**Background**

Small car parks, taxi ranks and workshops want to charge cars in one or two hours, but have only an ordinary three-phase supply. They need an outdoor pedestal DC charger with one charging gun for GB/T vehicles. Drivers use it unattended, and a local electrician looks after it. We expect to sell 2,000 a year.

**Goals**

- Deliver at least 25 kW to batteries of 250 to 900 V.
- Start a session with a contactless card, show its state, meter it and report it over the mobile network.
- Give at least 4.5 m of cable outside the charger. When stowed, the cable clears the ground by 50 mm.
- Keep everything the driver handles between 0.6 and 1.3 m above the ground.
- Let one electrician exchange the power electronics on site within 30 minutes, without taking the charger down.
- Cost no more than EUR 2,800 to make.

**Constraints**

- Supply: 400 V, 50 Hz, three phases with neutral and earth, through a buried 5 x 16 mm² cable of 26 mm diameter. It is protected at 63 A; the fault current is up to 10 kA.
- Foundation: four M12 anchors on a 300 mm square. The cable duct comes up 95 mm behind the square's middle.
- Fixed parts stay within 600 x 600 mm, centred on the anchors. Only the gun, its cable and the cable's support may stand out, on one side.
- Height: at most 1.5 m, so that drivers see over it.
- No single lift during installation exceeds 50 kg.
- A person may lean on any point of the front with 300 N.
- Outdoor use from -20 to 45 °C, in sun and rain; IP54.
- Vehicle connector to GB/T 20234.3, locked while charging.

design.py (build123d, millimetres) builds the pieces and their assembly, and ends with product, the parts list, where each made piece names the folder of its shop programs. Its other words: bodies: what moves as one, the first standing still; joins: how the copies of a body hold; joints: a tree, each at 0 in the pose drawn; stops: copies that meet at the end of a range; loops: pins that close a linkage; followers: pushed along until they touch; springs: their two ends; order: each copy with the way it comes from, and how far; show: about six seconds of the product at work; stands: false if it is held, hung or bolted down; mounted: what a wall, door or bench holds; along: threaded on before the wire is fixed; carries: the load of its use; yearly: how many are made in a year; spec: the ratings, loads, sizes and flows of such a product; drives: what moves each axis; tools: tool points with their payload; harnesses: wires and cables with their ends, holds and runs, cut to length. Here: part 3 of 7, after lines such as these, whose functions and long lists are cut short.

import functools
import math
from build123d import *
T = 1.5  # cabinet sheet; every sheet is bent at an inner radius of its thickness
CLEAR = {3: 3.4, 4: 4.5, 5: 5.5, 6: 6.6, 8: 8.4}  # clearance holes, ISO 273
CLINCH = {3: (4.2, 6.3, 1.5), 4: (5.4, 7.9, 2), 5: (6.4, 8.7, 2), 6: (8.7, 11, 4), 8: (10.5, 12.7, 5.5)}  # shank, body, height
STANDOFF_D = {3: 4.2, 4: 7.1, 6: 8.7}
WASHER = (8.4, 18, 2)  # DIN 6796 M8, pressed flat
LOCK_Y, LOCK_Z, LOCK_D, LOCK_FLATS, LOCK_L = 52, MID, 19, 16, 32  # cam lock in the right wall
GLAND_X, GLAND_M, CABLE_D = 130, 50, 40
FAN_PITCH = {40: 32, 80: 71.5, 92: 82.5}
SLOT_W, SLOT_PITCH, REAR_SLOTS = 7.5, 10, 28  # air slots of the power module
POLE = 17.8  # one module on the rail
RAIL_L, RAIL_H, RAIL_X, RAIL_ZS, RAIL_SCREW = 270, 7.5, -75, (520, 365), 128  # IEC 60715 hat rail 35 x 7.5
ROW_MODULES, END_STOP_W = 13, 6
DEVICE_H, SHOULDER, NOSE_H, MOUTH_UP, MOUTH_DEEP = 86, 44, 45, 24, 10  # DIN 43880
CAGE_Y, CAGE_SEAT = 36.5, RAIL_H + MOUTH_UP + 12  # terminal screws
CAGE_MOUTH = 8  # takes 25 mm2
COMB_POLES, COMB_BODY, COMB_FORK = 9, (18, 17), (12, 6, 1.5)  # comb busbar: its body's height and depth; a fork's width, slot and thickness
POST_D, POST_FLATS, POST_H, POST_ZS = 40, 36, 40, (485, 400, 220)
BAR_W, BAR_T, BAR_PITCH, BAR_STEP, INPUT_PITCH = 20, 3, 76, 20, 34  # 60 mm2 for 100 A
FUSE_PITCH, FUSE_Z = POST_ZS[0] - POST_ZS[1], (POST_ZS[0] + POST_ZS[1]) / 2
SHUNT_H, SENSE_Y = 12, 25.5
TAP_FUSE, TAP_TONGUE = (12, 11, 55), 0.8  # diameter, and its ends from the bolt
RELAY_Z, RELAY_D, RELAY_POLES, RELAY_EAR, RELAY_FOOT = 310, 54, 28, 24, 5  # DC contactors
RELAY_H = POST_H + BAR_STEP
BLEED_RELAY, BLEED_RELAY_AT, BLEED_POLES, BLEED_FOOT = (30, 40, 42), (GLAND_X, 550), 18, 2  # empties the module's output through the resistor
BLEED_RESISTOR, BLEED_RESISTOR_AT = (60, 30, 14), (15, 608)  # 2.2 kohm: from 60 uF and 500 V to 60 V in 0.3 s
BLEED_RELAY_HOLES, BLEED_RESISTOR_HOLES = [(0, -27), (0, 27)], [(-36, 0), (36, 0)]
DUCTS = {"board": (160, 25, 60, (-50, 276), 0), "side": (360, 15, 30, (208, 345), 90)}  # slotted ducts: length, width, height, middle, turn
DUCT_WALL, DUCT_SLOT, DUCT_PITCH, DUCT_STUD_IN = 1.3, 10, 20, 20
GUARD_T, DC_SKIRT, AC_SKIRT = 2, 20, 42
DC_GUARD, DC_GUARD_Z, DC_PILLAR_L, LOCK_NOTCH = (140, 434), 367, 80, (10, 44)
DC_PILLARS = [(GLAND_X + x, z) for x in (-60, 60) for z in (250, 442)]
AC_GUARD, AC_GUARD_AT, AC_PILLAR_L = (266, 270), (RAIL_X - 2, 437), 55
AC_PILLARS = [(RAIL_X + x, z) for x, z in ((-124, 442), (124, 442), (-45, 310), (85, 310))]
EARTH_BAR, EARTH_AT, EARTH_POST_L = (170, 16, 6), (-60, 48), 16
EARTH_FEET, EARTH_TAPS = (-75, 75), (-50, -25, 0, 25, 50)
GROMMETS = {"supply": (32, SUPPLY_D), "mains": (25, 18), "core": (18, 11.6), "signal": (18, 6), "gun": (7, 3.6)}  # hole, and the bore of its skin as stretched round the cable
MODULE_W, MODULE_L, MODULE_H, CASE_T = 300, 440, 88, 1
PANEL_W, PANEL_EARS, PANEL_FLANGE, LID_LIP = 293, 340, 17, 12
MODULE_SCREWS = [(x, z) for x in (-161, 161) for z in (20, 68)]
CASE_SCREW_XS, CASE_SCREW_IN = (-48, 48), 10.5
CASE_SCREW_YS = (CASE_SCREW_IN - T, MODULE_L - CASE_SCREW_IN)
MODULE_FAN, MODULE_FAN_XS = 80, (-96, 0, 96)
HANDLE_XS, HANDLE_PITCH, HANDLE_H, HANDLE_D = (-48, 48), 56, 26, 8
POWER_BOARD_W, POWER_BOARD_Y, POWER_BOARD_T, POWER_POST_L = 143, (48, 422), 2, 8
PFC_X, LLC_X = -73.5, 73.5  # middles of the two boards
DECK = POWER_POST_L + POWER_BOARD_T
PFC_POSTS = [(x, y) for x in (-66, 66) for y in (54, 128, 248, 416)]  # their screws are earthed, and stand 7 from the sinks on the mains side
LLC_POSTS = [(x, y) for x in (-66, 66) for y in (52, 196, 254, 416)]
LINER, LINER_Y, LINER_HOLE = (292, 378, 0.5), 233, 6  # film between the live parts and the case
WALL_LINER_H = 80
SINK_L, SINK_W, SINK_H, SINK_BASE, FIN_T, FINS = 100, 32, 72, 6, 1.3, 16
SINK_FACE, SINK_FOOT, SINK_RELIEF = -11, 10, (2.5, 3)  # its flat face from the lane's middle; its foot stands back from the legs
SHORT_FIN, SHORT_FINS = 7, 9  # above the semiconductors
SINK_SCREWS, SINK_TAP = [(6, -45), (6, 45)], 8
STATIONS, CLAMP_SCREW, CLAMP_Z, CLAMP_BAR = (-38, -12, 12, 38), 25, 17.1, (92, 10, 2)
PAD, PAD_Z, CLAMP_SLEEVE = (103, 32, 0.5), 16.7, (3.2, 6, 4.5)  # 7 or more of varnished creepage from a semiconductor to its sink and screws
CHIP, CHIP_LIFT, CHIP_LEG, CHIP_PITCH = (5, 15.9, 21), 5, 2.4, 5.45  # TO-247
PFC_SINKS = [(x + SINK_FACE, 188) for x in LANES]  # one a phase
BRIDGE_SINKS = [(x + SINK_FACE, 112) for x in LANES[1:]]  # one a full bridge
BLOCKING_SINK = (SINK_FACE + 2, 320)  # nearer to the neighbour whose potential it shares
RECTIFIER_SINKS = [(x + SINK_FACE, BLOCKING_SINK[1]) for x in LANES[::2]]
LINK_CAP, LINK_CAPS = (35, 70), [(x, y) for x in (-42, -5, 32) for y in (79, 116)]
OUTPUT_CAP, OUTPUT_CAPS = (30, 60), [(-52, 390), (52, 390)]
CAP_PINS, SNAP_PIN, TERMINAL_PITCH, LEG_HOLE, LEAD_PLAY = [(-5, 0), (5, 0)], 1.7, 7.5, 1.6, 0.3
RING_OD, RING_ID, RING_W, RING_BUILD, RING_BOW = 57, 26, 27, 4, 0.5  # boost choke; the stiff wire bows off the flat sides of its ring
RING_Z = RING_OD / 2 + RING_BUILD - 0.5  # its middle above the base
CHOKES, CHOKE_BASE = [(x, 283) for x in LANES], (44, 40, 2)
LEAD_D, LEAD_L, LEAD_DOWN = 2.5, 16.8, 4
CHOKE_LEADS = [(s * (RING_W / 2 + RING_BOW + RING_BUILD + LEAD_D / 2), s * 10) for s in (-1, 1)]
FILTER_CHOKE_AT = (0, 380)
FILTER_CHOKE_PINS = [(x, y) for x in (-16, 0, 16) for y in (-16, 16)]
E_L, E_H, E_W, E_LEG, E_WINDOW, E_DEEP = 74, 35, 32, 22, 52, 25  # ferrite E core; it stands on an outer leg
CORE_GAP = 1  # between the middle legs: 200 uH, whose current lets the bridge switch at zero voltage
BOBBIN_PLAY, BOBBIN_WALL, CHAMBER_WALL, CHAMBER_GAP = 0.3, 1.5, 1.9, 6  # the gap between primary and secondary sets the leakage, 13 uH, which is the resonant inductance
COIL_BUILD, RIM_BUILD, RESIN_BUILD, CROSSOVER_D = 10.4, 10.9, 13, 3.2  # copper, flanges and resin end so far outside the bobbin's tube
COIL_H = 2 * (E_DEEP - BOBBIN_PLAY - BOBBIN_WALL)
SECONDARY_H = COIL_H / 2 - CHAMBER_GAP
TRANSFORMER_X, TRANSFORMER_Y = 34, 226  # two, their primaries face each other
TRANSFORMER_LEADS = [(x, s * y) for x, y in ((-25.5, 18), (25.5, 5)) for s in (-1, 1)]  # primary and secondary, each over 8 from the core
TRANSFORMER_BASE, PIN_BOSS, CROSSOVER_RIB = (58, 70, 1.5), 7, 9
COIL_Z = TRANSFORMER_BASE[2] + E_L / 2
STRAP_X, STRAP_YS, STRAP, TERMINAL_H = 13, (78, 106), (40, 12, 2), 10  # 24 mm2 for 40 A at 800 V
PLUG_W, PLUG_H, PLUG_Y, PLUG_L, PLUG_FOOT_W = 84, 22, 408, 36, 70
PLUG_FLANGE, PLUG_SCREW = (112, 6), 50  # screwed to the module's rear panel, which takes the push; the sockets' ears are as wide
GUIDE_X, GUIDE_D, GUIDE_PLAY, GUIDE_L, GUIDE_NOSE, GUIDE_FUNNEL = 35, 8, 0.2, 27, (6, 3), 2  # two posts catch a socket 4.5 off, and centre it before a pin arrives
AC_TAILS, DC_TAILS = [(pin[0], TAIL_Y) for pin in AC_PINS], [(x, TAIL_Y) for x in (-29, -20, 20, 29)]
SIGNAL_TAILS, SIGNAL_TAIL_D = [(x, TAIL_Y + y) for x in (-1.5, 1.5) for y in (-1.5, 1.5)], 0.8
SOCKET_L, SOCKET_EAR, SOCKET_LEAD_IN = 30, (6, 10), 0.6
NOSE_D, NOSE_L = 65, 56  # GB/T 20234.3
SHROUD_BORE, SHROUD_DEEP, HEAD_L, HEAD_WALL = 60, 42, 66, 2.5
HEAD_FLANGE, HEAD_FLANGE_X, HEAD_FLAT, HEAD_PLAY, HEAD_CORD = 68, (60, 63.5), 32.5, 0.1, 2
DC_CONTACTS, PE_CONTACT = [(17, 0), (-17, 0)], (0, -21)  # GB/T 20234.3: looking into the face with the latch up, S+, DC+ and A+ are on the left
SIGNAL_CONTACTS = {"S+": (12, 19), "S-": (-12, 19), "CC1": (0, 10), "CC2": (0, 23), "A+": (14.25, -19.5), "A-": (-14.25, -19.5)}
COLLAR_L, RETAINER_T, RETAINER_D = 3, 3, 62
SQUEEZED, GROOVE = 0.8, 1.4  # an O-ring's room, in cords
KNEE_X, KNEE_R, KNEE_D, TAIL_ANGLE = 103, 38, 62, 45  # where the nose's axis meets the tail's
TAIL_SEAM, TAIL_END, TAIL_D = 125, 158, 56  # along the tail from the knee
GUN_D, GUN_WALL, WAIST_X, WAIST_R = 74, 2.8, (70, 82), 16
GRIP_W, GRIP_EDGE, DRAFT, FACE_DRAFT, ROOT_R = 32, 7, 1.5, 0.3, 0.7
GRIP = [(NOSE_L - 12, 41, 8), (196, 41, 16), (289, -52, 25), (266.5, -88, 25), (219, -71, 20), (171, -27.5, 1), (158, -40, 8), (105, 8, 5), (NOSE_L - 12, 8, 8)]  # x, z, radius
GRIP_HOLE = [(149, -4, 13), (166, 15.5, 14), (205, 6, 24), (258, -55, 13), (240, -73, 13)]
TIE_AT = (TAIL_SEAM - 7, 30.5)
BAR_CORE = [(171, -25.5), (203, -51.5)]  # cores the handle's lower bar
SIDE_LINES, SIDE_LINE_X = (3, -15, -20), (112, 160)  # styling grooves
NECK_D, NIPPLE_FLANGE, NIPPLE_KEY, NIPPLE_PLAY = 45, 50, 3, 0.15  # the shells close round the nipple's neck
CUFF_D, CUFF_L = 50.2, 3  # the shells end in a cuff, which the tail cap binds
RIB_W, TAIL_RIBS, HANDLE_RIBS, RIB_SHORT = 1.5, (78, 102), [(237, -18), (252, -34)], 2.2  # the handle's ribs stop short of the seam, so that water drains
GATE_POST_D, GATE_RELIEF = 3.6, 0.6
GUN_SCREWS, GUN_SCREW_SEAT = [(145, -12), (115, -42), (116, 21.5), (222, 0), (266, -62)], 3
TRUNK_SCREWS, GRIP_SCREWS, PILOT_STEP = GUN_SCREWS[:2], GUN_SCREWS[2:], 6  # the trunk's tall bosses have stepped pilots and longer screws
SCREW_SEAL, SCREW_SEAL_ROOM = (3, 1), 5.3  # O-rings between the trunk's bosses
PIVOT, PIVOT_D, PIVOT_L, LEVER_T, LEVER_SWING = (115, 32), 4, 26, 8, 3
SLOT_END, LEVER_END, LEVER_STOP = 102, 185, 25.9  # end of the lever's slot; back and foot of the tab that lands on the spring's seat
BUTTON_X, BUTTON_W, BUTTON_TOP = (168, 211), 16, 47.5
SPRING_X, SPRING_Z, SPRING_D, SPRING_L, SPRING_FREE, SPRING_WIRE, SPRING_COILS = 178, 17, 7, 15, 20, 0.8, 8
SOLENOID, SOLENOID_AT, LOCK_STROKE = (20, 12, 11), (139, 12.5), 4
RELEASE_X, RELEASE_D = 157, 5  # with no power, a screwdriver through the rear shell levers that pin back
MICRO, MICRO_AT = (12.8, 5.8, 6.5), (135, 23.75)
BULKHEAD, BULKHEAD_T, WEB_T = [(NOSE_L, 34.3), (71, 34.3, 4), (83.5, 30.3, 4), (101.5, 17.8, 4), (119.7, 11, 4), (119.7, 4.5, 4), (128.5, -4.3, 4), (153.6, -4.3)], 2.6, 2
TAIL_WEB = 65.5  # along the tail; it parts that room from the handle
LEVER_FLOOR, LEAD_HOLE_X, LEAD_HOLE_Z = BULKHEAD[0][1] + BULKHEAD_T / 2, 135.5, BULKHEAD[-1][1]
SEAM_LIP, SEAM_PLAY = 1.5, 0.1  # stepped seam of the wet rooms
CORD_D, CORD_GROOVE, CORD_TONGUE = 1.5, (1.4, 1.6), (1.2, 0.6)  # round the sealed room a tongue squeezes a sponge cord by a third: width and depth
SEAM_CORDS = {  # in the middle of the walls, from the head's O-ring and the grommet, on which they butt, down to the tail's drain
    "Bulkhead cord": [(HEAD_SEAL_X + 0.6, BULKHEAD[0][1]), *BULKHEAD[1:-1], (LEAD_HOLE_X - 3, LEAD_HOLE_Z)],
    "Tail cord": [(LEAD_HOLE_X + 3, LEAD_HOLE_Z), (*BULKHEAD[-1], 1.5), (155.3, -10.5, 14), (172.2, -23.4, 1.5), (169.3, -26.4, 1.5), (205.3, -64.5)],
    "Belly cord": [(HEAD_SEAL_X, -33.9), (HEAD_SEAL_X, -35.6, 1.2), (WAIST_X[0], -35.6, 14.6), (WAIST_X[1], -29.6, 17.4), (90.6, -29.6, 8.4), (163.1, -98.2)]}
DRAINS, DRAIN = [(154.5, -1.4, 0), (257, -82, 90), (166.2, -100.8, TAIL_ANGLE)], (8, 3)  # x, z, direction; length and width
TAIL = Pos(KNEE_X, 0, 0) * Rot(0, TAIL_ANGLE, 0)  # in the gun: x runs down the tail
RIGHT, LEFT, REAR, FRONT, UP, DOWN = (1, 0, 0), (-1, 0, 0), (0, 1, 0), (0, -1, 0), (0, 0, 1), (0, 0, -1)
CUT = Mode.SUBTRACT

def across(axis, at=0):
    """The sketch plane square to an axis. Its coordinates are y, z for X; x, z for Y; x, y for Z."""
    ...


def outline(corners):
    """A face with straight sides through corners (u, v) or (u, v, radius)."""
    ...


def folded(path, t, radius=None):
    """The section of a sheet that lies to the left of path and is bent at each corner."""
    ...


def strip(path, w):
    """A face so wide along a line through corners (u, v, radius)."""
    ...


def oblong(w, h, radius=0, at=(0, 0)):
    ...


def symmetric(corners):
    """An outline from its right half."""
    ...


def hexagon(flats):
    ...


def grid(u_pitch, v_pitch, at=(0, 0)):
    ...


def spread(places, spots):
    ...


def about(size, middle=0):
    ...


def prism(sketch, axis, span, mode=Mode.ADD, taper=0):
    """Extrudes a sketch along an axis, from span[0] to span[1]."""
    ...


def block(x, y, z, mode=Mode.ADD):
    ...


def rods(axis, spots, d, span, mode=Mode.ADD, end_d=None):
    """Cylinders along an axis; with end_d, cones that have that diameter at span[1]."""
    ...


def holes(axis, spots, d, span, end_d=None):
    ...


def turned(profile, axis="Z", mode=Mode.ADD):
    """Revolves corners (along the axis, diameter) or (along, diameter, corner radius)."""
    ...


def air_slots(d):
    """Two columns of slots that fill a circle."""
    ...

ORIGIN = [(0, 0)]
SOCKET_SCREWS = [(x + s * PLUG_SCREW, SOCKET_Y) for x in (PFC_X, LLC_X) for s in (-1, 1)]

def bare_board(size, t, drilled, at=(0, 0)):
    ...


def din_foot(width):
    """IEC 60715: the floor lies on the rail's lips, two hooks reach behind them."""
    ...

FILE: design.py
def make_rail_device(modules, depth, front, combed=False):
    """DIN 43880, with a cage terminal above and below each module. Where the comb's forks go under the lower screws, these are pieces of their own"""
    width, shoulder, floor = modules * POLE, RAIL_H + SHOULDER, CAGE_SEAT - COMB_FORK[2]
    poles = [(k - (modules - 1) / 2) * POLE for k in range(modules)]
    with BuildPart() as device:
        block(about(width), about(DEVICE_H), (2, shoulder))
        block(about(width), about(NOSE_H), (2, RAIL_H + depth))
        chamfer([edge for edge in device.edges().filter_by(Axis.X) if edge.center().Z > shoulder + 1], 1)
        front(poles, RAIL_H + depth)
        din_foot(width)
        with Locations([(x, s * DEVICE_H / 2, RAIL_H + MOUTH_UP) for x in poles for s in (-1, 1)]):
            Box(CAGE_MOUTH, 2 * MOUTH_DEEP, CAGE_MOUTH, mode=CUT)
        holes("Z", [(x, s * CAGE_Y) for x in poles for s in (-1, 1)], 10, (floor, shoulder))
        rods("Z", [(x, s * CAGE_Y) for x in poles for s in ((1,) if combed else (-1, 1))], 8, (floor, CAGE_SEAT + 2))
        for x in poles if combed else []:
            holes("Z", [(x, -CAGE_Y)], 5, (RAIL_H + MOUTH_UP, CAGE_SEAT))
            block(about(COMB_FORK[0] + 0.6, x), (-DEVICE_H / 2, 5.5 - CAGE_Y), (floor, CAGE_SEAT + 0.5), CUT)
    return device.part


def make_end_stop():
    with BuildPart() as stop:
        block(about(END_STOP_W), about(46), (2, 34))
        din_foot(END_STOP_W)
    return stop.part


def make_comb():
    """Comb busbar with forks at 17.8, L1 L2 L3 N in turn; the origin lies under the middle screw's head."""
    (high, deep), (w, slot, t), edge = COMB_BODY, COMB_FORK, CAGE_Y - DEVICE_H / 2 - 0.5
    with BuildPart() as comb:
        with BuildSketch(), GridLocations(POLE, 0, COMB_POLES, 1):
            add(symmetric([(w / 2, edge), (w / 2, 5, 1)]))
            with Locations((0, slot / 2)):
                SlotCenterToCenter(slot, slot, rotation=90, mode=CUT)
        extrude(amount=-t)
        prism(oblong(high, deep, 1.5, (edge - high / 2, 2)), "X", about(COMB_POLES * POLE))
    return comb.part


def make_earth_bar():
    with BuildPart() as bar:
        with BuildSketch():
            Rectangle(*EARTH_BAR[:2])
            with Locations([(x, 0) for x in EARTH_FEET]):
                Circle(CLEAR[6] / 2, mode=CUT)
            with Locations([(x, 0) for x in EARTH_TAPS]):
                Circle(6 / 2, mode=CUT)  # M6
        extrude(amount=EARTH_BAR[2])
    return bar.part


def make_input_bar():
    with BuildPart() as bar:
        prism(oblong(BAR_W, INPUT_PITCH + BAR_W, 3, (0, INPUT_PITCH / 2)), "Z", (0, BAR_T))
        holes("Z", ORIGIN, CLEAR[8], (0, BAR_T))
        holes("Z", [(0, INPUT_PITCH)], CLINCH[8][0], (0, BAR_T))  # the nut for an M8 lug
    return bar.part


def make_contactor_bar():
    """From a post, at the origin, up to a contactor's terminal."""
    rise = (BAR_PITCH - BAR_STEP) / 2
    with BuildPart() as bar:
        prism(folded([(-BAR_W / 2, 0), (rise, 0), (rise + BAR_STEP, BAR_STEP), (BAR_PITCH + 9, BAR_STEP)], BAR_T), "X", about(BAR_W))
        holes("Z", [(0, 0), (0, BAR_PITCH)], CLEAR[8], (0, BAR_STEP + BAR_T))
    return bar.part


def make_post():
    with BuildPart() as post:
        turned([(0, 8), (0, 30), (10, 30), (13, POST_D), (POST_H - 13, POST_D), (POST_H - 10, 30), (POST_H, 30), (POST_H, 8), (POST_H - 14, 8), (POST_H - 14, 0), (14, 0), (14, 8)])
        prism(hexagon(POST_FLATS), "Z", (0, POST_H), Mode.INTERSECT)
    return post.part


def make_dc_contactor():
    with BuildPart() as contactor:
        with BuildSketch():
            SlotCenterToCenter(2 * math.sqrt(2) * RELAY_EAR, 14, rotation=45)
            with Locations((-RELAY_EAR, -RELAY_EAR), (RELAY_EAR, RELAY_EAR)):
                Circle(CLEAR[5] / 2, mode=CUT)
        extrude(amount=RELAY_FOOT)
        turned([(0, 0), (0, RELAY_D), (RELAY_H - 3, RELAY_D, 2), (RELAY_H - 3, 0)])
        block(about(40), about(3), (RELAY_H - 3, RELAY_H + 13))  # barrier between the poles
        rods("Z", [(0, -RELAY_POLES / 2), (0, RELAY_POLES / 2)], 16, (RELAY_H - 3, RELAY_H))
        holes("Z", [(0, -RELAY_POLES / 2), (0, RELAY_POLES / 2)], 8, (RELAY_H - 14, RELAY_H))
    return contactor.part


def make_fuse():
    with BuildPart() as fuse:
        prism(oblong(BAR_W, FUSE_PITCH + BAR_W, 3), "Z", (0, BAR_T))
        rods("Y", [(0, BAR_T / 2)], 36, about(44))
        holes("Z", [(0, -FUSE_PITCH / 2), (0, FUSE_PITCH / 2)], CLEAR[8], (0, BAR_T))
    return fuse.part


def make_tap_fuse():
    """An insulated holder whose ring tongue lies on the bar, so that no thin wire is without a fuse."""
    d, near, far = TAP_FUSE
    with BuildPart() as holder:
        rods("Z", ORIGIN, WASHER[1], (0, TAP_TONGUE))
        block((0, near + 3), about(8), (0, TAP_TONGUE))
        rods("X", [(0, d / 2 + 0.2)], d, (near, far))
        holes("Z", ORIGIN, CLEAR[8], (0, TAP_TONGUE))
    return holder.part


def make_shunt():
    with BuildPart() as shunt:
        prism(oblong(BAR_W, FUSE_PITCH + BAR_W, 1), "Z", (0, BAR_T))
        block(about(BAR_W), about(62), (0, SHUNT_H))
        for x in (-8, 0, 8):  # two manganin blades remain
            block(about(6.5, x), about(40), (0, SHUNT_H), CUT)
        holes("Z", [(0, -FUSE_PITCH / 2), (0, FUSE_PITCH / 2)], CLEAR[8], (0, BAR_T))
        holes("Z", [(0, -SENSE_Y), (0, SENSE_Y)], 4, (3, SHUNT_H))  # sense screws
    return shunt.part


def make_bleed_relay():
    (w, length, high), poles = BLEED_RELAY, [(0, y) for y in about(BLEED_POLES)]
    with BuildPart() as relay:
        prism(oblong(14, 2 * BLEED_RELAY_HOLES[1][1] + 12, 6), "Z", (0, BLEED_FOOT))
        prism(oblong(w, length, 3), "Z", (0, high - 1))
        block(about(w - 4), about(2), (high - 1, high + 6))  # barrier between the poles
        rods("Z", poles, 9, (high - 1, high))
        holes("Z", poles, 4, (high - 9, high))
        holes("Z", BLEED_RELAY_HOLES, CLEAR[4], (0, BLEED_FOOT))
    return relay.part


def make_bleed_resistor():
    length, w, high = BLEED_RESISTOR
    with BuildPart() as resistor:
        prism(oblong(2 * BLEED_RESISTOR_HOLES[1][0] + 10, w, 2), "Z", (0, BLEED_FOOT))
        block(about(length), about(w), (0, high))
        with Locations((0, 0, high)), GridLocations(0, 4, 1, 6):
            Box(length, 2, 3, mode=CUT)
        holes("Z", BLEED_RESISTOR_HOLES, CLEAR[4], (0, BLEED_FOOT))
    return resistor.part


def make_duct(name):
    """EN 50085-2-3: its fingers end in a bead, behind which the cover's lips catch."""
    length, w, high = DUCTS[name][:3]
    x, neck, top = w / 2, w / 2 - 2, high - DUCT_WALL
    with BuildPart() as duct:
        prism(symmetric([(x, 0), (x, top - 6), (neck, top - 4), (neck, top - 2.2), (neck + 0.6, top - 1.8), (neck + 0.6, top - 0.8), (neck, top), (neck - DUCT_WALL, top),
                         (neck - DUCT_WALL, top - 4.6), (x - DUCT_WALL, top - 6.6), (x - DUCT_WALL, DUCT_WALL)]), "X", about(length))
        with Locations((0, 0, high)), GridLocations(DUCT_PITCH, 0, length // DUCT_PITCH, 1):
            Box(DUCT_SLOT, w, 2 * (high - 8), mode=CUT)
        holes("Z", [(u, 0) for u in about(length - 2 * DUCT_STUD_IN)], CLEAR[4], (0, DUCT_WALL))
    return duct.part


def make_duct_cover(name):
    length, w, high = DUCTS[name][:3]
    x, lip, top = w / 2, w / 2 - 1.9, high - DUCT_WALL
    with BuildPart() as cover:
        prism(symmetric([(x, high, 1), (x, top - 3.6), (lip + 0.6, top - 3.6), (lip, top - 3), (lip, top - 2.3), (x - DUCT_WALL, top - 1.9), (x - DUCT_WALL, top)]), "X", about(length))
    return cover.part


def make_pillar(length):
    with BuildPart() as pillar:
        prism(hexagon(8), "Z", (0, length))
        holes("Z", ORIGIN, 4, (0, 12))
        holes("Z", ORIGIN, 4, (length - 12, length))
    return pillar.part


def make_dc_guard():
    """A hood over the DC bars; its four skirts keep a finger from reaching round the edge."""
    (w, h), corner = DC_GUARD, 4 * GUARD_T
    with BuildPart() as guard:
        for axis, half, length in (("Y", w / 2, h), ("X", h / 2, w)):
            prism(folded([(half, -DC_SKIRT), (half, GUARD_T), (-half, GUARD_T), (-half, -DC_SKIRT)], GUARD_T), axis, about(length - corner))
        prism(oblong(2 * LOCK_NOTCH[0], LOCK_NOTCH[1], 3, (w / 2, LOCK_Z - DC_GUARD_Z)), "Z", (-DC_SKIRT, GUARD_T), CUT)
        holes("Z", [(x - GLAND_X, z - DC_GUARD_Z) for x, z in DC_PILLARS], CLEAR[5], (0, GUARD_T))
    return guard.part


def make_ac_guard():
    """The dead front over both rails: only the noses of the devices stand through it (DIN 43880, window 46). A skirt shuts the left side."""
    (left, right), (x0, z0) = about(AC_GUARD[0]), AC_GUARD_AT
    with BuildPart() as guard:
        prism(folded([(right, GUARD_T), (left, GUARD_T), (left, -AC_SKIRT)], GUARD_T), "Y", about(AC_GUARD[1]))
        fillet(guard.edges().filter_by(Axis.Z).group_by(Axis.X)[-1], 3)
        with BuildSketch():
            with Locations([(RAIL_X - x0, z - z0) for z in RAIL_ZS]):
                RectangleRounded(ROW_MODULES * POLE + 2.6, NOSE_H + 1, 1)
            with Locations([(x - x0, z - z0) for x, z in AC_PILLARS]):
                Circle(CLEAR[5] / 2)
        extrude(amount=GUARD_T, mode=CUT)
    return guard.part


# ---------------------------------------------------------------- power module
CASE_SCREWS = [(x, y) for y in CASE_SCREW_YS for x in CASE_SCREW_XS]
POWER_POSTS = [(PFC_X + x, y) for x, y in PFC_POSTS] + [(LLC_X + x, y) for x, y in LLC_POSTS]
MODULE_FAN_SCREWS = [spot for x in MODULE_FAN_XS for spot in grid(FAN_PITCH[MODULE_FAN], FAN_PITCH[MODULE_FAN], (x, MODULE_H / 2))]
HANDLE_SCREWS = [(x, (MODULE_H + s * HANDLE_PITCH) / 2) for x in HANDLE_XS for s in (-1, 1)]
PLUG_SCREWS = [(x, DECK + PLUG_H / 2) for x, _ in SOCKET_SCREWS]
LLC_SINKS = BRIDGE_SINKS + RECTIFIER_SINKS + [BLOCKING_SINK]
PRIMARY_CHAMBERS = [about(SECONDARY_H / 2, z) for z in about(COIL_H - SECONDARY_H / 2)]
BOBBIN_GROOVES = [about(CHAMBER_GAP - 2 * CHAMBER_WALL, z) for z in about(SECONDARY_H + CHAMBER_GAP)]


def make_module_tray():
    x, top = MODULE_W / 2 - CASE_T - 0.1, MODULE_H - 2 * CASE_T
    with BuildPart() as tray:
        prism(folded([(-x, top), (-x, 0), (x, 0), (x, top)], CASE_T), "Y", (0, MODULE_L))
        holes("Z", CASE_SCREWS, CLEAR[3], (0, CASE_T))
        holes("Z", POWER_POSTS, STANDOFF_D[3], (0, CASE_T))
    return tray.part


def make_module_lid():
    x = MODULE_W / 2
    with BuildPart() as lid:
        prism(folded([(x, -LID_LIP), (x, 0), (-x, 0), (-x, -LID_LIP)], CASE_T), "Y", (0, MODULE_L))
        holes("Z", CASE_SCREWS, CLEAR[3], (-CASE_T, 0))
    return lid.part


def end_panel(way):
    """A channel between tray and lid. Its outer face is y = 0, and its flanges point this way along y."""
    low, high = CASE_T, MODULE_H - CASE_T
    prism(folded([(way * PANEL_FLANGE, high), (0, high), (0, low), (way * PANEL_FLANGE, low)][::way], T), "X", about(PANEL_W))
    holes("Z", [(x, way * CASE_SCREW_IN) for x in CASE_SCREW_XS], CLINCH[3][0], (0, MODULE_H))


def make_module_front():
    with BuildPart() as panel:
        end_panel(1)
        prism(oblong(PANEL_EARS, MODULE_H - 14, 4, (0, MODULE_H / 2)), "Y", (0, T))
        with BuildSketch(across("Y")):
            with Locations([(x, MODULE_H / 2) for x in MODULE_FAN_XS]):
                add(air_slots(MODULE_FAN - 2))
            with Locations(MODULE_FAN_SCREWS + HANDLE_SCREWS):
                Circle(CLEAR[4] / 2)
            with Locations(MODULE_SCREWS):
                Circle(CLEAR[5] / 2)
        extrude(amount=-T, mode=CUT)
    return panel.part


def make_module_rear():
    with BuildPart() as panel:
        end_panel(-1)
        with BuildSketch(across("Y")):
            with Locations([(x, DECK + PLUG_H / 2) for x in (PFC_X, LLC_X)]):
                RectangleRounded(PLUG_W + 1, PLUG_H + 1, 1)
            with Locations(PLUG_SCREWS):
                Circle(CLEAR[4] / 2)
            with Locations((0, 58)), GridLocations(SLOT_PITCH, 0, REAR_SLOTS, 1):
                RectangleRounded(SLOT_W + 0.5, 42, 1)
        extrude(amount=T, mode=CUT)
    return panel.part


def make_module_handle():
    y = HANDLE_PITCH / 2
    with BuildPart() as handle:
        with BuildLine(Plane.YZ):
            FilletPolyline((-y, 0), (-y, HANDLE_H - HANDLE_D / 2), (y, HANDLE_H - HANDLE_D / 2), (y, 0), radius=10)
        with BuildSketch(), Locations((0, -y)):
            Circle(HANDLE_D / 2)
        sweep()
        holes("Z", [(0, -y), (0, y)], 4, (0, 10))
    return handle.part


def make_case_liner():
    with BuildPart() as liner:
        prism(oblong(*LINER[:2], 3, (0, LINER_Y)), "Z", (0, LINER[2]))
        holes("Z", POWER_POSTS, LINER_HOLE, (0, LINER[2]))
    return liner.part


def make_wall_liner():
    with BuildPart() as liner:
        prism(oblong(WALL_LINER_H, LINER[1], 3), "Z", (0, LINER[2]))
    return liner.part


def chip_legs(stations):
    return [(-PAD[2] - CHIP_LEG - 0.3, y + k * CHIP_PITCH) for y in stations for k in (-1, 0, 1)]


def power_board(posts, sinks, caps, leads, strap_x, *more):
    low, high = POWER_BOARD_Y
    return bare_board((POWER_BOARD_W, high - low), POWER_BOARD_T, [
        (posts + spread(sinks, SINK_SCREWS), 3.2),
        (spread(sinks, chip_legs(STATIONS)), LEG_HOLE),
        (spread(caps, CAP_PINS) + spread([(strap_x, y) for y in STRAP_YS], grid(TERMINAL_PITCH, TERMINAL_PITCH)), SNAP_PIN + LEAD_PLAY),
        (leads, LEAD_D + LEAD_PLAY), *more], (0, (low + high) / 2))


def make_pfc_board():
    """Mains filter, three-level rectifier and the link capacitors."""
    leads = spread(CHOKES, CHOKE_LEADS) + spread([FILTER_CHOKE_AT], FILTER_CHOKE_PINS) + AC_TAILS
    return power_board(PFC_POSTS, PFC_SINKS, LINK_CAPS, leads, -STRAP_X - PFC_X)


def transformer_leads(side):
    return [(side * (TRANSFORMER_X + x), TRANSFORMER_Y + y) for x, y in TRANSFORMER_LEADS]


def make_converter_board():
    """Two resonant full bridges, their rectifiers, the output filter and the blocking diodes."""
    leads = transformer_leads(-1) + transformer_leads(1) + DC_TAILS
    return power_board(LLC_POSTS, LLC_SINKS, OUTPUT_CAPS, leads, STRAP_X - LLC_X, (SIGNAL_TAILS, SIGNAL_TAIL_D + LEAD_PLAY))

def sink_section():
    """An extruded comb; the semiconductors lie on its face x = 0."""
    pitch, (back, up) = (SINK_H - FIN_T) / (FINS - 1), SINK_RELIEF
    corners = [(0, up + back), (back, up), (back, 0), (SINK_W, 0)]
    for k in range(FINS - 1):
        low, high, root = k * pitch + FIN_T, (k + 1) * pitch, SINK_FOOT if k * pitch < SINK_TAP + 2 else SINK_BASE
        corners += [(SINK_W, low), (root + 1, low), (root, low + 1), (root, high - 1), (root + 1, high), (SINK_W, high)]
    corners += [(SINK_W, SINK_H), (-SHORT_FIN, SINK_H)]
    for k in range(SHORT_FINS):
        high, low = SINK_H - k * pitch - FIN_T, SINK_H - (k + 1) * pitch
        corners += [(-SHORT_FIN, high), (0, high), (0, low), (-SHORT_FIN, low)]
    return corners[:-2]


def make_heat_sink():
    with BuildPart() as sink:
        prism(outline(sink_section()), "Y", about(SINK_L))
        holes("X", [(s * CLAMP_SCREW, CLAMP_Z) for s in (-1, 1)], 3, (0, SINK_BASE + 1))  # M3
        holes("Z", SINK_SCREWS, 3, (0, SINK_TAP))  # M3
        holes("Z", SINK_SCREWS, 2.5, (SINK_TAP, SINK_TAP + 2))
    return sink.part


def make_insulating_pad():
    """An alumina strip under the four semiconductors, bonded to the sink with heat-conducting silicone and pasted on its other face: 0.25 K/W for each."""
    with BuildPart() as pad:
        prism(oblong(*PAD[:2], 1, (0, PAD_Z)), "X", (-PAD[2], 0))
        holes("X", [(s * CLAMP_SCREW, CLAMP_Z) for s in (-1, 1)], CLEAR[3] + 0.2, (-PAD[2], 0))
    return pad.part


def make_clamp_bar():
    with BuildPart() as bar:
        prism(oblong(*CLAMP_BAR[:2], 2), "X", (-CLAMP_BAR[2], 0))
        holes("X", [(s * CLAMP_SCREW, 0) for s in (-1, 1)], CLEAR[3], (-CLAMP_BAR[2], 0))
    return bar.part


def make_semiconductor():
    """TO-247: its back is x = 0, and its legs pass the board at z = 0."""
    with BuildPart() as chip:
        block((-CHIP[0], 0), about(CHIP[1]), (CHIP_LIFT, CHIP_LIFT + CHIP[2]))
        for k in (-1, 0, 1):
            block((-CHIP_LEG - 0.6, -CHIP_LEG), about(1.2, k * CHIP_PITCH), (-LEAD_DOWN, CHIP_LIFT))
    return chip.part


def make_capacitor(d, high):
    with BuildPart() as capacitor:
        turned([(0, 0), (0, d), (high, d, 1.5), (high, 0)])
        rods("Z", CAP_PINS, SNAP_PIN, (-LEAD_DOWN, 0))
    return capacitor.part


def ring(grow, radius, bow=0):
    half = RING_W / 2 + grow + bow
    return [(x, d, radius) for x, d in ((-half, RING_ID - 2 * grow), (-half, RING_OD + 2 * grow), (half, RING_OD + 2 * grow), (half, RING_ID - 2 * grow))]


def make_choke_core():
    with BuildPart() as core:
        turned(ring(0, 1.5), "X")
    return core.part


def make_choke_winding():  # 22 turns of two 2.24 mm wires: 120 uH, and 40 uH at the 65 A crest
    with BuildPart() as winding:
        turned(ring(RING_BUILD, 1.5 + RING_BUILD, RING_BOW), "X")
        block(about(RING_W / 2), about(3), (-RING_OD, 1 - RING_OD / 2), CUT)  # between its start and its finish
        block(about(2 * RING_W), about(RING_OD), (-RING_OD, -RING_Z), CUT)
        turned(ring(0, 1.5, RING_BOW), "X", CUT)
    return winding.part


def make_choke_base():
    return bare_board(CHOKE_BASE[:2], CHOKE_BASE[2], [(CHOKE_LEADS, LEAD_D + 0.1)])


def make_coil_pin():
    with BuildPart() as pin:
        rods("Z", ORIGIN, LEAD_D, (-LEAD_DOWN, LEAD_L - LEAD_DOWN))
    return pin.part


def make_filter_choke():
    with BuildPart() as choke:
        prism(oblong(52, 52, 12), "Z", (0, 3))
        turned([(3, 16), (3, 54), (36, 54, 7), (36, 16, 7)])
        rods("Z", FILTER_CHOKE_PINS, LEAD_D, (-LEAD_DOWN, 0))
    return choke.part


def make_core_half():
    with BuildPart() as core:
        block(about(E_W), about(E_L), (0, E_H))
        for s in (-1, 1):
            block(about(E_W), (s * E_LEG / 2, s * E_WINDOW / 2), (E_H - E_DEEP, E_H), CUT)
        block(about(E_W), about(E_LEG), (E_H - CORE_GAP / 2, E_H), CUT)
    return core.part


def round_leg(build):
    """The outline so far outside the bobbin's tube."""
    grow = 2 * (BOBBIN_PLAY + BOBBIN_WALL + build)
    return oblong(E_W + grow, E_LEG + grow, BOBBIN_WALL + BOBBIN_PLAY + build)


@functools.cache
def make_bobbin():
    """Three chambers: the secondary lies between the primary's halves, behind double walls with 30 mm of creepage."""
    with BuildPart() as bobbin:
        prism(round_leg(RIM_BUILD), "Z", about(COIL_H + 2 * BOBBIN_WALL))
        for first, last in (*PRIMARY_CHAMBERS, *BOBBIN_GROOVES, about(SECONDARY_H)):
            for s in (-1, 1):
                prism(oblong(2 * E_L, last - first, at=(0, (first + last) / 2)), "Y", (0, s * E_WINDOW), CUT, taper=-0.6)
        prism(round_leg(0), "Z", about(COIL_H + BOBBIN_WALL))
        for s in (-1, 1):
            prism(oblong(E_W + 2 * BOBBIN_PLAY, E_LEG + 2 * BOBBIN_PLAY, 0.5), "Z", (0, s * E_DEEP), CUT, taper=-0.5)
    return bobbin.part


def chamber_fill(inner, outer, spans):
    """Rings that reach the drafted walls of the bobbin's chambers."""
    with BuildSketch(mode=Mode.PRIVATE) as fill:
        add(round_leg(outer))
        add(round_leg(inner), mode=CUT)
    for first, last in spans:
        prism(fill.sketch, "Z", (first - 0.5, last + 0.5))
    add(make_bobbin(), mode=CUT)


def lead_outs(spots):
    """A winding's ends, down to the heads of their pins."""
    rods("Y", spots, LEAD_D, (LEAD_L - LEAD_DOWN - COIL_Z, -E_LEG / 2 - 2))


# where the primary's wire crosses from one half to the other, with a full wall of resin between it and the barrier
CROSSOVER = Pos(-E_W / 2, E_LEG / 2) * Rot(0, 0, 120) * Pos(BOBBIN_PLAY + BOBBIN_WALL + RESIN_BUILD + CROSSOVER_D / 2, 0)


@functools.cache
def make_primary():  # twice 7 turns of 5.1 mm2 litz: 800 V at 144 kHz give 0.14 T
    half, rise = sum(PRIMARY_CHAMBERS[1]) / 2, RESIN_BUILD - COIL_BUILD + 1
    with BuildPart() as coil:
        chamber_fill(0, COIL_BUILD, PRIMARY_CHAMBERS)
        prism(CROSSOVER * oblong(CROSSOVER_D, CROSSOVER_D), "Z", about(2 * half))
        for s in (-1, 1):
            prism(CROSSOVER * oblong(CROSSOVER_D + rise, CROSSOVER_D, at=(-rise / 2, 0)), "Z", about(CROSSOVER_D, s * half))
        lead_outs(TRANSFORMER_LEADS[:2])
    return coil.part


def make_barrier():
    """Tape over the secondary, up to the rims of its chamber."""
    secondary = make_secondary()
    with BuildPart() as barrier:
        chamber_fill(COIL_BUILD, RIM_BUILD, [about(SECONDARY_H)])
        add(secondary, mode=CUT)
    return barrier.part


@functools.cache
def make_secondary():  # 9 turns of 7.9 mm2 litz, 50 A
    with BuildPart() as coil:
        chamber_fill(0, COIL_BUILD, [about(SECONDARY_H)])
        lead_outs(TRANSFORMER_LEADS[2:])
    return coil.part


def make_coil_resin():
    """Cast round the wound bobbin under vacuum; it shuts in both windings, and stands on four feet round the pins."""
    radius, inserts = BOBBIN_PLAY + BOBBIN_WALL + RESIN_BUILD, [make_bobbin(), make_primary(), make_secondary(), make_barrier()]
    x, y, length = E_W / 2 + radius, E_LEG / 2 + radius, about(COIL_H + 2 * BOBBIN_WALL)
    with BuildPart() as resin:
        prism(outline([(-x, -y, radius), (x, -y, radius), (x, y, radius), (-x, y, 2)]), "Z", length)
        rods("Z", [(CROSSOVER.position.X, CROSSOVER.position.Y)], CROSSOVER_RIB, length)
        rods("Y", TRANSFORMER_LEADS, PIN_BOSS, (-E_L / 2, -E_LEG / 2), end_d=PIN_BOSS + 1)
        prism(round_leg(-BOBBIN_WALL / 2), "Z", length, CUT)
        for insert in inserts:
            add(insert, mode=CUT)
        holes("Y", TRANSFORMER_LEADS, LEAD_D, (-COIL_Z, LEAD_L - LEAD_DOWN - COIL_Z))
    return resin.part


def make_transformer_base():
    """Keeps the core off the board's copper."""
    return bare_board(TRANSFORMER_BASE[:2], TRANSFORMER_BASE[2], [(TRANSFORMER_LEADS, LEAD_D + LEAD_PLAY)])


def make_board_terminal():
    with BuildPart() as terminal:
        block(about(10), about(10), (0, TERMINAL_H))
        rods("Z", grid(TERMINAL_PITCH, TERMINAL_PITCH), SNAP_PIN, (-LEAD_DOWN, 0))
        holes("Z", ORIGIN, 4, (1.5, TERMINAL_H))
    return terminal.part


def make_link_strap():
    return bare_board(STRAP[:2], STRAP[2], [([(-STRAP_X, 0), (STRAP_X, 0)], CLEAR[4])])


def make_drawer_plug(pins, *tails):
    face, panel, guides = PLUG_Y + PLUG_L, MODULE_L - T, [(s * GUIDE_X, PLUG_H / 2) for s in (-1, 1)]
    with BuildPart() as plug:
        block(about(PLUG_FOOT_W), (PLUG_Y, panel), (0, PLUG_H))
        prism(oblong(PLUG_FLANGE[0], PLUG_H, 4, (0, PLUG_H / 2)), "Y", (panel - PLUG_FLANGE[1], panel))
        holes("Y", [(s * PLUG_SCREW, PLUG_H / 2) for s in (-1, 1)], 4, (panel - PLUG_FLANGE[1], panel))  # M4 inserts
        block(about(PLUG_W), (panel, face), (0, PLUG_H))
        rods("Y", guides, GUIDE_D - GUIDE_PLAY, (face, face + GUIDE_L - GUIDE_NOSE[0]))
        rods("Y", guides, GUIDE_D - GUIDE_PLAY, (face + GUIDE_L - GUIDE_NOSE[0], face + GUIDE_L), end_d=GUIDE_NOSE[1])
        for spots, d in tails:
            rods("Z", spots, d, (-LEAD_DOWN, 0))
        for x, z, d, length in pins:
            rods("Y", [(x, PLUG_H / 2 + z)], d, (face, face + length - d / 4))
            rods("Y", [(x, PLUG_H / 2 + z)], d, (face + length - d / 4, face + length), end_d=0.6 * d)
    return plug.part


def make_drawer_socket(pins):
    """Its mouth is z = 0 and faces down."""
    guides = [(s * GUIDE_X, 0) for s in (-1, 1)]
    with BuildPart() as socket:
        block(about(PLUG_W), about(PLUG_H), (0, SOCKET_L))
        prism(oblong(PLUG_FLANGE[0], PLUG_H, 4), "Z", SOCKET_EAR)
        holes("Z", [(s * PLUG_SCREW, 0) for s in (-1, 1)], CLEAR[5], SOCKET_EAR)
        holes("Z", guides, GUIDE_D, (0, GUIDE_L))
        holes("Z", guides, GUIDE_D + 2 * GUIDE_FUNNEL, (0, GUIDE_FUNNEL), end_d=GUIDE_D)
        for x, z, d, length in pins:
            holes("Z", [(x, -z)], d, (0, length + 1))
            holes("Z", [(x, -z)], d + 2 * SOCKET_LEAD_IN, (0, SOCKET_LEAD_IN), end_d=d)
    return socket.part


# ---------------------------------------------------------------- gun
KNEE_L = KNEE_R * math.tan(math.radians(TAIL_ANGLE / 2))  # from the knee to either end of its bend


def tail_radius(x):
    return (KNEE_D + (TAIL_D - KNEE_D) * (x - KNEE_L) / (TAIL_SEAM - KNEE_L)) / 2


@functools.cache
def gun_trunk(inset=0):
    """The round body that flows from the nose round the knee into the tail."""
    start = KNEE_X - KNEE_L
    wide, knee, tail = (d - 2 * inset for d in (GUN_D, KNEE_D, TAIL_D))
    with BuildPart(mode=Mode.PRIVATE) as barrel:
        turned([(KNEE_L, 0), (KNEE_L, knee), (TAIL_SEAM - inset - FACE_DRAFT, tail), (TAIL_SEAM - inset, NECK_D - 1), (TAIL_SEAM - inset, 0)], "X")
    with BuildPart(mode=Mode.PRIVATE) as trunk:
        turned([(NOSE_L + inset, 0), (NOSE_L + inset, NOSE_D - 2), (NOSE_L + inset + FACE_DRAFT, wide, 0 if inset else 1.5),
                (WAIST_X[0], wide, WAIST_R - inset), (WAIST_X[1], knee, WAIST_R + inset), (start, knee), (start, 0)], "X")
        add(Solid.make_torus(KNEE_R, knee / 2, Plane((start, 0, -KNEE_R), UP, REAR), major_angle=TAIL_ANGLE))
        add(TAIL * barrel.part)
    return trunk.part


@functools.cache
def gun_grip(inset=0):
    """The rear half of the latch channel and the loop handle."""
    top, edge = GRIP_W / 2 - inset, GRIP_EDGE - inset
    flare = top * math.tan(math.radians(DRAFT))
    rim, eye = (Face(outline(c).outer_wire().offset_2d(by)) if by else outline(c) for c, by in ((GRIP, -inset), (GRIP_HOLE, inset + flare)))
    with BuildPart(mode=Mode.PRIVATE) as pierced:
        block((0, 320), (-2, top + 0.1), (-120, 80))
        prism(eye, "Y", (top + 1, -3), CUT, taper=DRAFT)
        fillet(pierced.faces().sort_by(Axis.Y)[-1].inner_wires()[0].edges(), edge)
    with BuildPart(mode=Mode.PRIVATE) as grip:
        prism(rim, "Y", (-1, top), taper=DRAFT)
        fillet(grip.faces().sort_by(Axis.Y)[-1].edges(), edge)
        add(pierced.part, mode=Mode.INTERSECT)
        prism(oblong(2 * NOSE_L + 4 + inset, 100), "Y", (-2, GRIP_W), CUT, taper=-1)
    return grip.part


@functools.cache
def gun_body(inset=0):
    with BuildPart(mode=Mode.PRIVATE) as body:
        add(gun_trunk(inset))
        add(gun_grip(inset))
    return body.part


@functools.cache
def button_window():
    """Its ends lean, so that the mould's halves shut on each other without rubbing."""
    (front, rear), (floor, top) = (BUTTON_X[0] - 0.5, BUTTON_X[1] + 1), (22.5, 45)
    with BuildPart(mode=Mode.PRIVATE) as window:
        prism(outline([(front, floor), (rear, floor), (rear, top), (front, top)]), "Y", (BUTTON_W / 2 + 0.3, -1), taper=-2 * DRAFT)
    return window.part


def gun_half():
    """What both shells share, drawn for the rear one; the parting is y = 0."""
    deep, groove, rib = GRIP_W / 2 - 1, NOSE_D + 2 * SQUEEZED * HEAD_CORD, (HEAD_L + HEAD_PLAY, HEAD_L + WEB_T)
    window = button_window()
    with BuildPart(mode=Mode.PRIVATE) as lines:
        for z in SIDE_LINES:
            block(SIDE_LINE_X, (GRIP_W / 2 + 1, GUN_D), about(1.2, z))
        add(gun_trunk(0.6), mode=CUT)
    with BuildPart(mode=Mode.PRIVATE) as seat:  # for the head's flange and its O-ring
        front, mouth = HEAD_FLANGE_X[0] - HEAD_PLAY, NOSE_D + 2 * HEAD_PLAY
        turned([(NOSE_L - 1, 0), (NOSE_L - 1, mouth), (front - FACE_DRAFT / 3, mouth), (front, groove), (rib[0], groove),
                (rib[0] + FACE_DRAFT / 2, RETAINER_D + 0.6), (rib[1] + 2, RETAINER_D + 0.6), (rib[1] + 2, 0)], "X")
        block((NOSE_L - 1, HEAD_FLANGE_X[1]), about(GUN_D), (-GUN_D, -HEAD_FLAT - 0.15), CUT)  # its key
    with BuildPart(mode=Mode.PRIVATE) as ribs:  # across the handle's lower bar, and round the cable
        prism(oblong(WEB_T, 16, at=(TIE_AT[0], TIE_AT[1] + 8)), "Y", (deep, RIB_SHORT), taper=0.5)
        for x in TAIL_RIBS:
            (a, b), (c, d), root = about(RIB_W - FACE_DRAFT, x), about(RIB_W + FACE_DRAFT, x), 2 * tail_radius(x) - GUN_WALL
            turned([(a, CABLE_D + 1), (c, root), (d, root), (b, CABLE_D + 1)], "X")
            block(about(2 * RIB_W, x), about(DRAIN[1]), (-GUN_D, 0), CUT)  # lets water down to the drain
    with BuildPart(mode=Mode.PRIVATE) as room:
        add(gun_grip(GUN_WALL))
        prism(folded(BAR_CORE, WEB_T), "Y", (-1, 10), taper=1)
        prism(Pos(KNEE_X, 0) * Rot(0, 0, -TAIL_ANGLE) * oblong(GUN_WALL, GUN_D, at=(TAIL_WEB, 0)), "Y", (-1.5, GRIP_W / 2), CUT, taper=-0.5)
        add(gun_trunk(GUN_WALL))
        prism(oblong(2 * rib[1], 2 * LEVER_FLOOR - 2), "Y", (-1, GUN_D), CUT, taper=-1)
        prism(strip(BULKHEAD, BULKHEAD_T), "Y", (0, GUN_D / 2), CUT, taper=-0.5)
        add(TAIL * ribs.part, mode=CUT)
        for spot in HANDLE_RIBS:
            prism(Pos(*spot) * Rot(0, 0, TAIL_ANGLE) * oblong(GRIP_W, RIB_W), "Y", (deep, RIB_SHORT), CUT, taper=0.5)
        rods("Y", GRIP_SCREWS, 6, (-1, GUN_D / 2), CUT, end_d=6.7)
        rods("Y", TRUNK_SCREWS, 6.6, (-1, GUN_D / 2), CUT, end_d=7.3)
        rods("Y", [PIVOT], 8, (LEVER_T / 2 + 0.25, GUN_D / 2), CUT, end_d=9)
        for (length, _, high), (x, z) in ((SOLENOID, SOLENOID_AT), (MICRO, MICRO_AT)):  # cradles
            for s in (-1, 1):
                prism(oblong(2.8, high + 3.6, at=(x + s * length / 2, z)), "Y", (GUN_D / 2, -1), CUT, taper=0.5)
        prism(oblong(SPRING_D + 4, 12, at=(SPRING_X, SPRING_Z + 1)), "Y", (deep, -1), CUT, taper=0.5)  # the spring's seat
    with BuildPart(mode=Mode.PRIVATE) as tie:  # between tail and handle, and the cuff
        prism(oblong(9, 9, 1, TIE_AT), "Y", (-1, 8), taper=DRAFT)
        turned([(TAIL_SEAM - 1, NECK_D), (TAIL_SEAM - 1, CUFF_D), (TAIL_SEAM + CUFF_L - FACE_DRAFT / 2, CUFF_D), (TAIL_SEAM + CUFF_L, NECK_D)], "X")
    with BuildPart(mode=Mode.PRIVATE) as bore:
        rods("X", ORIGIN, NECK_D + 2 * NIPPLE_PLAY, about(4 * GUN_WALL, TAIL_SEAM))
        block(about(4 * GUN_WALL, TAIL_SEAM), about(NIPPLE_KEY + NIPPLE_PLAY), about(NIPPLE_FLANGE + 2 * GATE_RELIEF))
        rods("Y", [TIE_AT], 4, (0, 5.5), end_d=3.7)
    with BuildPart(mode=Mode.PRIVATE) as half:
        add(gun_body())
        add(lines.part, mode=CUT)
        add(TAIL * tie.part)
        add(room.part, mode=CUT)
        add(TAIL * bore.part, mode=CUT)
        split(bisect_by=Plane.XZ, keep=Keep.BOTTOM)
        add(seat.part, mode=CUT)
        block((NOSE_L - 1, SLOT_END), about(LEVER_T + 0.6), (LEVER_FLOOR, 45), CUT)  # the lever's slot
        add(window, mode=CUT)
        for (length, wide, high), (x, z) in ((SOLENOID, SOLENOID_AT), (MICRO, MICRO_AT)):
            block(about(length + 0.1, x), about(wide + 0.1), about(high + 0.1, z), CUT)
        holes("X", [(0, SOLENOID_AT[1])], 7, about(SOLENOID[0] + 4, SOLENOID_AT[0]))
        block(about(SPRING_D + 0.6, SPRING_X), about(SPRING_D + 0.6), (SPRING_Z, SPRING_Z + 10), CUT)
        prism(oblong(SPRING_D - 2, 5, at=(SPRING_X, SPRING_Z + 2.5)), "Y", (0, GRIP_W / 2 - GUN_WALL - 1), CUT, taper=0.5)
        holes("Y", [PIVOT], PIVOT_D + 0.15, (LEVER_T / 2, PIVOT_L / 2 + 0.2), end_d=PIVOT_D)
        holes("Z", [(LEAD_HOLE_X, 0)], GROMMETS["gun"][0], about(2 * BULKHEAD_T, LEAD_HOLE_Z))
        for x, z, turn in DRAINS:
            prism(Pos(x, z) * Rot(0, 0, turn) * oblong(*DRAIN), "Y", about(DRAIN[1]), CUT)
    return half.part


def gun_seam(play, span):
    """The inner half of the walls at the parting: over the lever and round the handle."""
    insets = (GUN_WALL / 2 - play, GUN_WALL - 0.1 + 3 * play)
    with BuildSketch(mode=Mode.PRIVATE) as band:
        for inset, mode in zip(insets, (Mode.ADD, CUT)):
            add(Face(outline(GRIP).outer_wire().offset_2d(-inset)), mode=mode)
    with BuildPart(mode=Mode.PRIVATE) as seam:
        prism(band.sketch, "Y", span)
        for x, z in (((0, SLOT_END + 4 - play), about(200)), ((BUTTON_X[0] - 4 + play, BUTTON_X[1] + 8 - play), about(200)), ((0, BUTTON_X[1]), (-100, 30))):
            block(x, about(10), z, CUT)
    return seam.part


def cord_track(width, depth):
    """The groove for the seam's cords, or with a negative depth the tongue."""
    with BuildPart(mode=Mode.PRIVATE) as track:
        for path in SEAM_CORDS.values():
            prism(strip(path, width), "Y", (0, depth))
    return track.part


def make_seam_cord(name):
    path = SEAM_CORDS[name]
    with BuildPart() as cord:
        with BuildLine(across("Y", CORD_D / 2 - CORD_GROOVE[1])) as run:
            FilletPolyline(*[corner[:2] for corner in path], radius=[corner[2] for corner in path[1:-1]])
        with BuildSketch(Plane(run.line @ 0, z_dir=run.line % 0)):
            Circle(CORD_D / 2)
        sweep()
    return cord.part


def gate_post(spot, top):
    """The shell is gated inside, on a post in one of the handle's ribs"""
    rods("Y", [spot], GATE_POST_D, (top, GRIP_W / 2 - GUN_WALL + 1), end_d=GATE_POST_D + 0.4)


def make_gun_front_shell():
    half, seam, inside, groove = gun_half(), gun_seam(0, (0, -SEAM_LIP)), gun_body(GUN_WALL), cord_track(*CORD_GROOVE)
    with BuildPart(mode=Mode.PRIVATE) as pilots:  # cored down to the wall
        rods("Y", GRIP_SCREWS, 2.45, (0, 24), end_d=2)
        rods("Y", TRUNK_SCREWS, 3.4, (0, PILOT_STEP), end_d=3.2)
        rods("Y", TRUNK_SCREWS, 2.45, (PILOT_STEP, 24), end_d=2.1)
        add(inside, mode=Mode.INTERSECT)
    with BuildPart() as shell:
        add(half)
        add(pilots.part, mode=CUT)
        add(seam)
        add(groove, mode=CUT)
        gate_post(HANDLE_RIBS[0], -SEAM_LIP)
        mirror(about=Plane.XZ, mode=Mode.REPLACE)
    return shell.part


def screw_wells():
    with BuildPart(mode=Mode.PRIVATE) as wells:
        rods("Y", GUN_SCREWS, 5.9, (GUN_SCREW_SEAT, GUN_D / 2), end_d=6.6)
    return wells.part


def make_gun_rear_shell():
    half, inside, wells = gun_half(), gun_body(GUN_WALL / 2), screw_wells()
    rebate, track = gun_seam(SEAM_PLAY, (0, SEAM_LIP + 2 * SEAM_PLAY)), cord_track(CORD_TONGUE[0], -CORD_TONGUE[1])
    with BuildPart(mode=Mode.PRIVATE) as tongue:  # it ends at the O-ring's room and at the grommet
        add(track)
        block((NOSE_L, HEAD_L + HEAD_PLAY), about(GUN_WALL), about(NOSE_D + 2 * SQUEEZED * HEAD_CORD), CUT)
        block(about(GROMMETS["gun"][0], LEAD_HOLE_X), about(GUN_WALL), about(BULKHEAD_T, LEAD_HOLE_Z), CUT)
    with BuildPart() as shell:
        rods("Y", GUN_SCREWS, 9, (0, GUN_D / 2), end_d=9.8)
        add(inside, mode=Mode.INTERSECT)
        add(half)
        gate_post(HANDLE_RIBS[1], -CORD_TONGUE[1])
        add(rebate, mode=CUT)
        add(tongue.part)
        holes("Y", GUN_SCREWS, 3.2, (0, GUN_SCREW_SEAT))
        holes("Y", TRUNK_SCREWS, SCREW_SEAL_ROOM, (0, SQUEEZED * SCREW_SEAL[1]))
        add(wells, mode=CUT)
        holes("Y", [(RELEASE_X, SOLENOID_AT[1])], RELEASE_D, (LEVER_T, GRIP_W / 2 + 1))
    return shell.part


def contact_seats():
    return [("dc", DC_CONTACTS), ("pe", [PE_CONTACT]), ("signal", list(SIGNAL_CONTACTS.values()))]
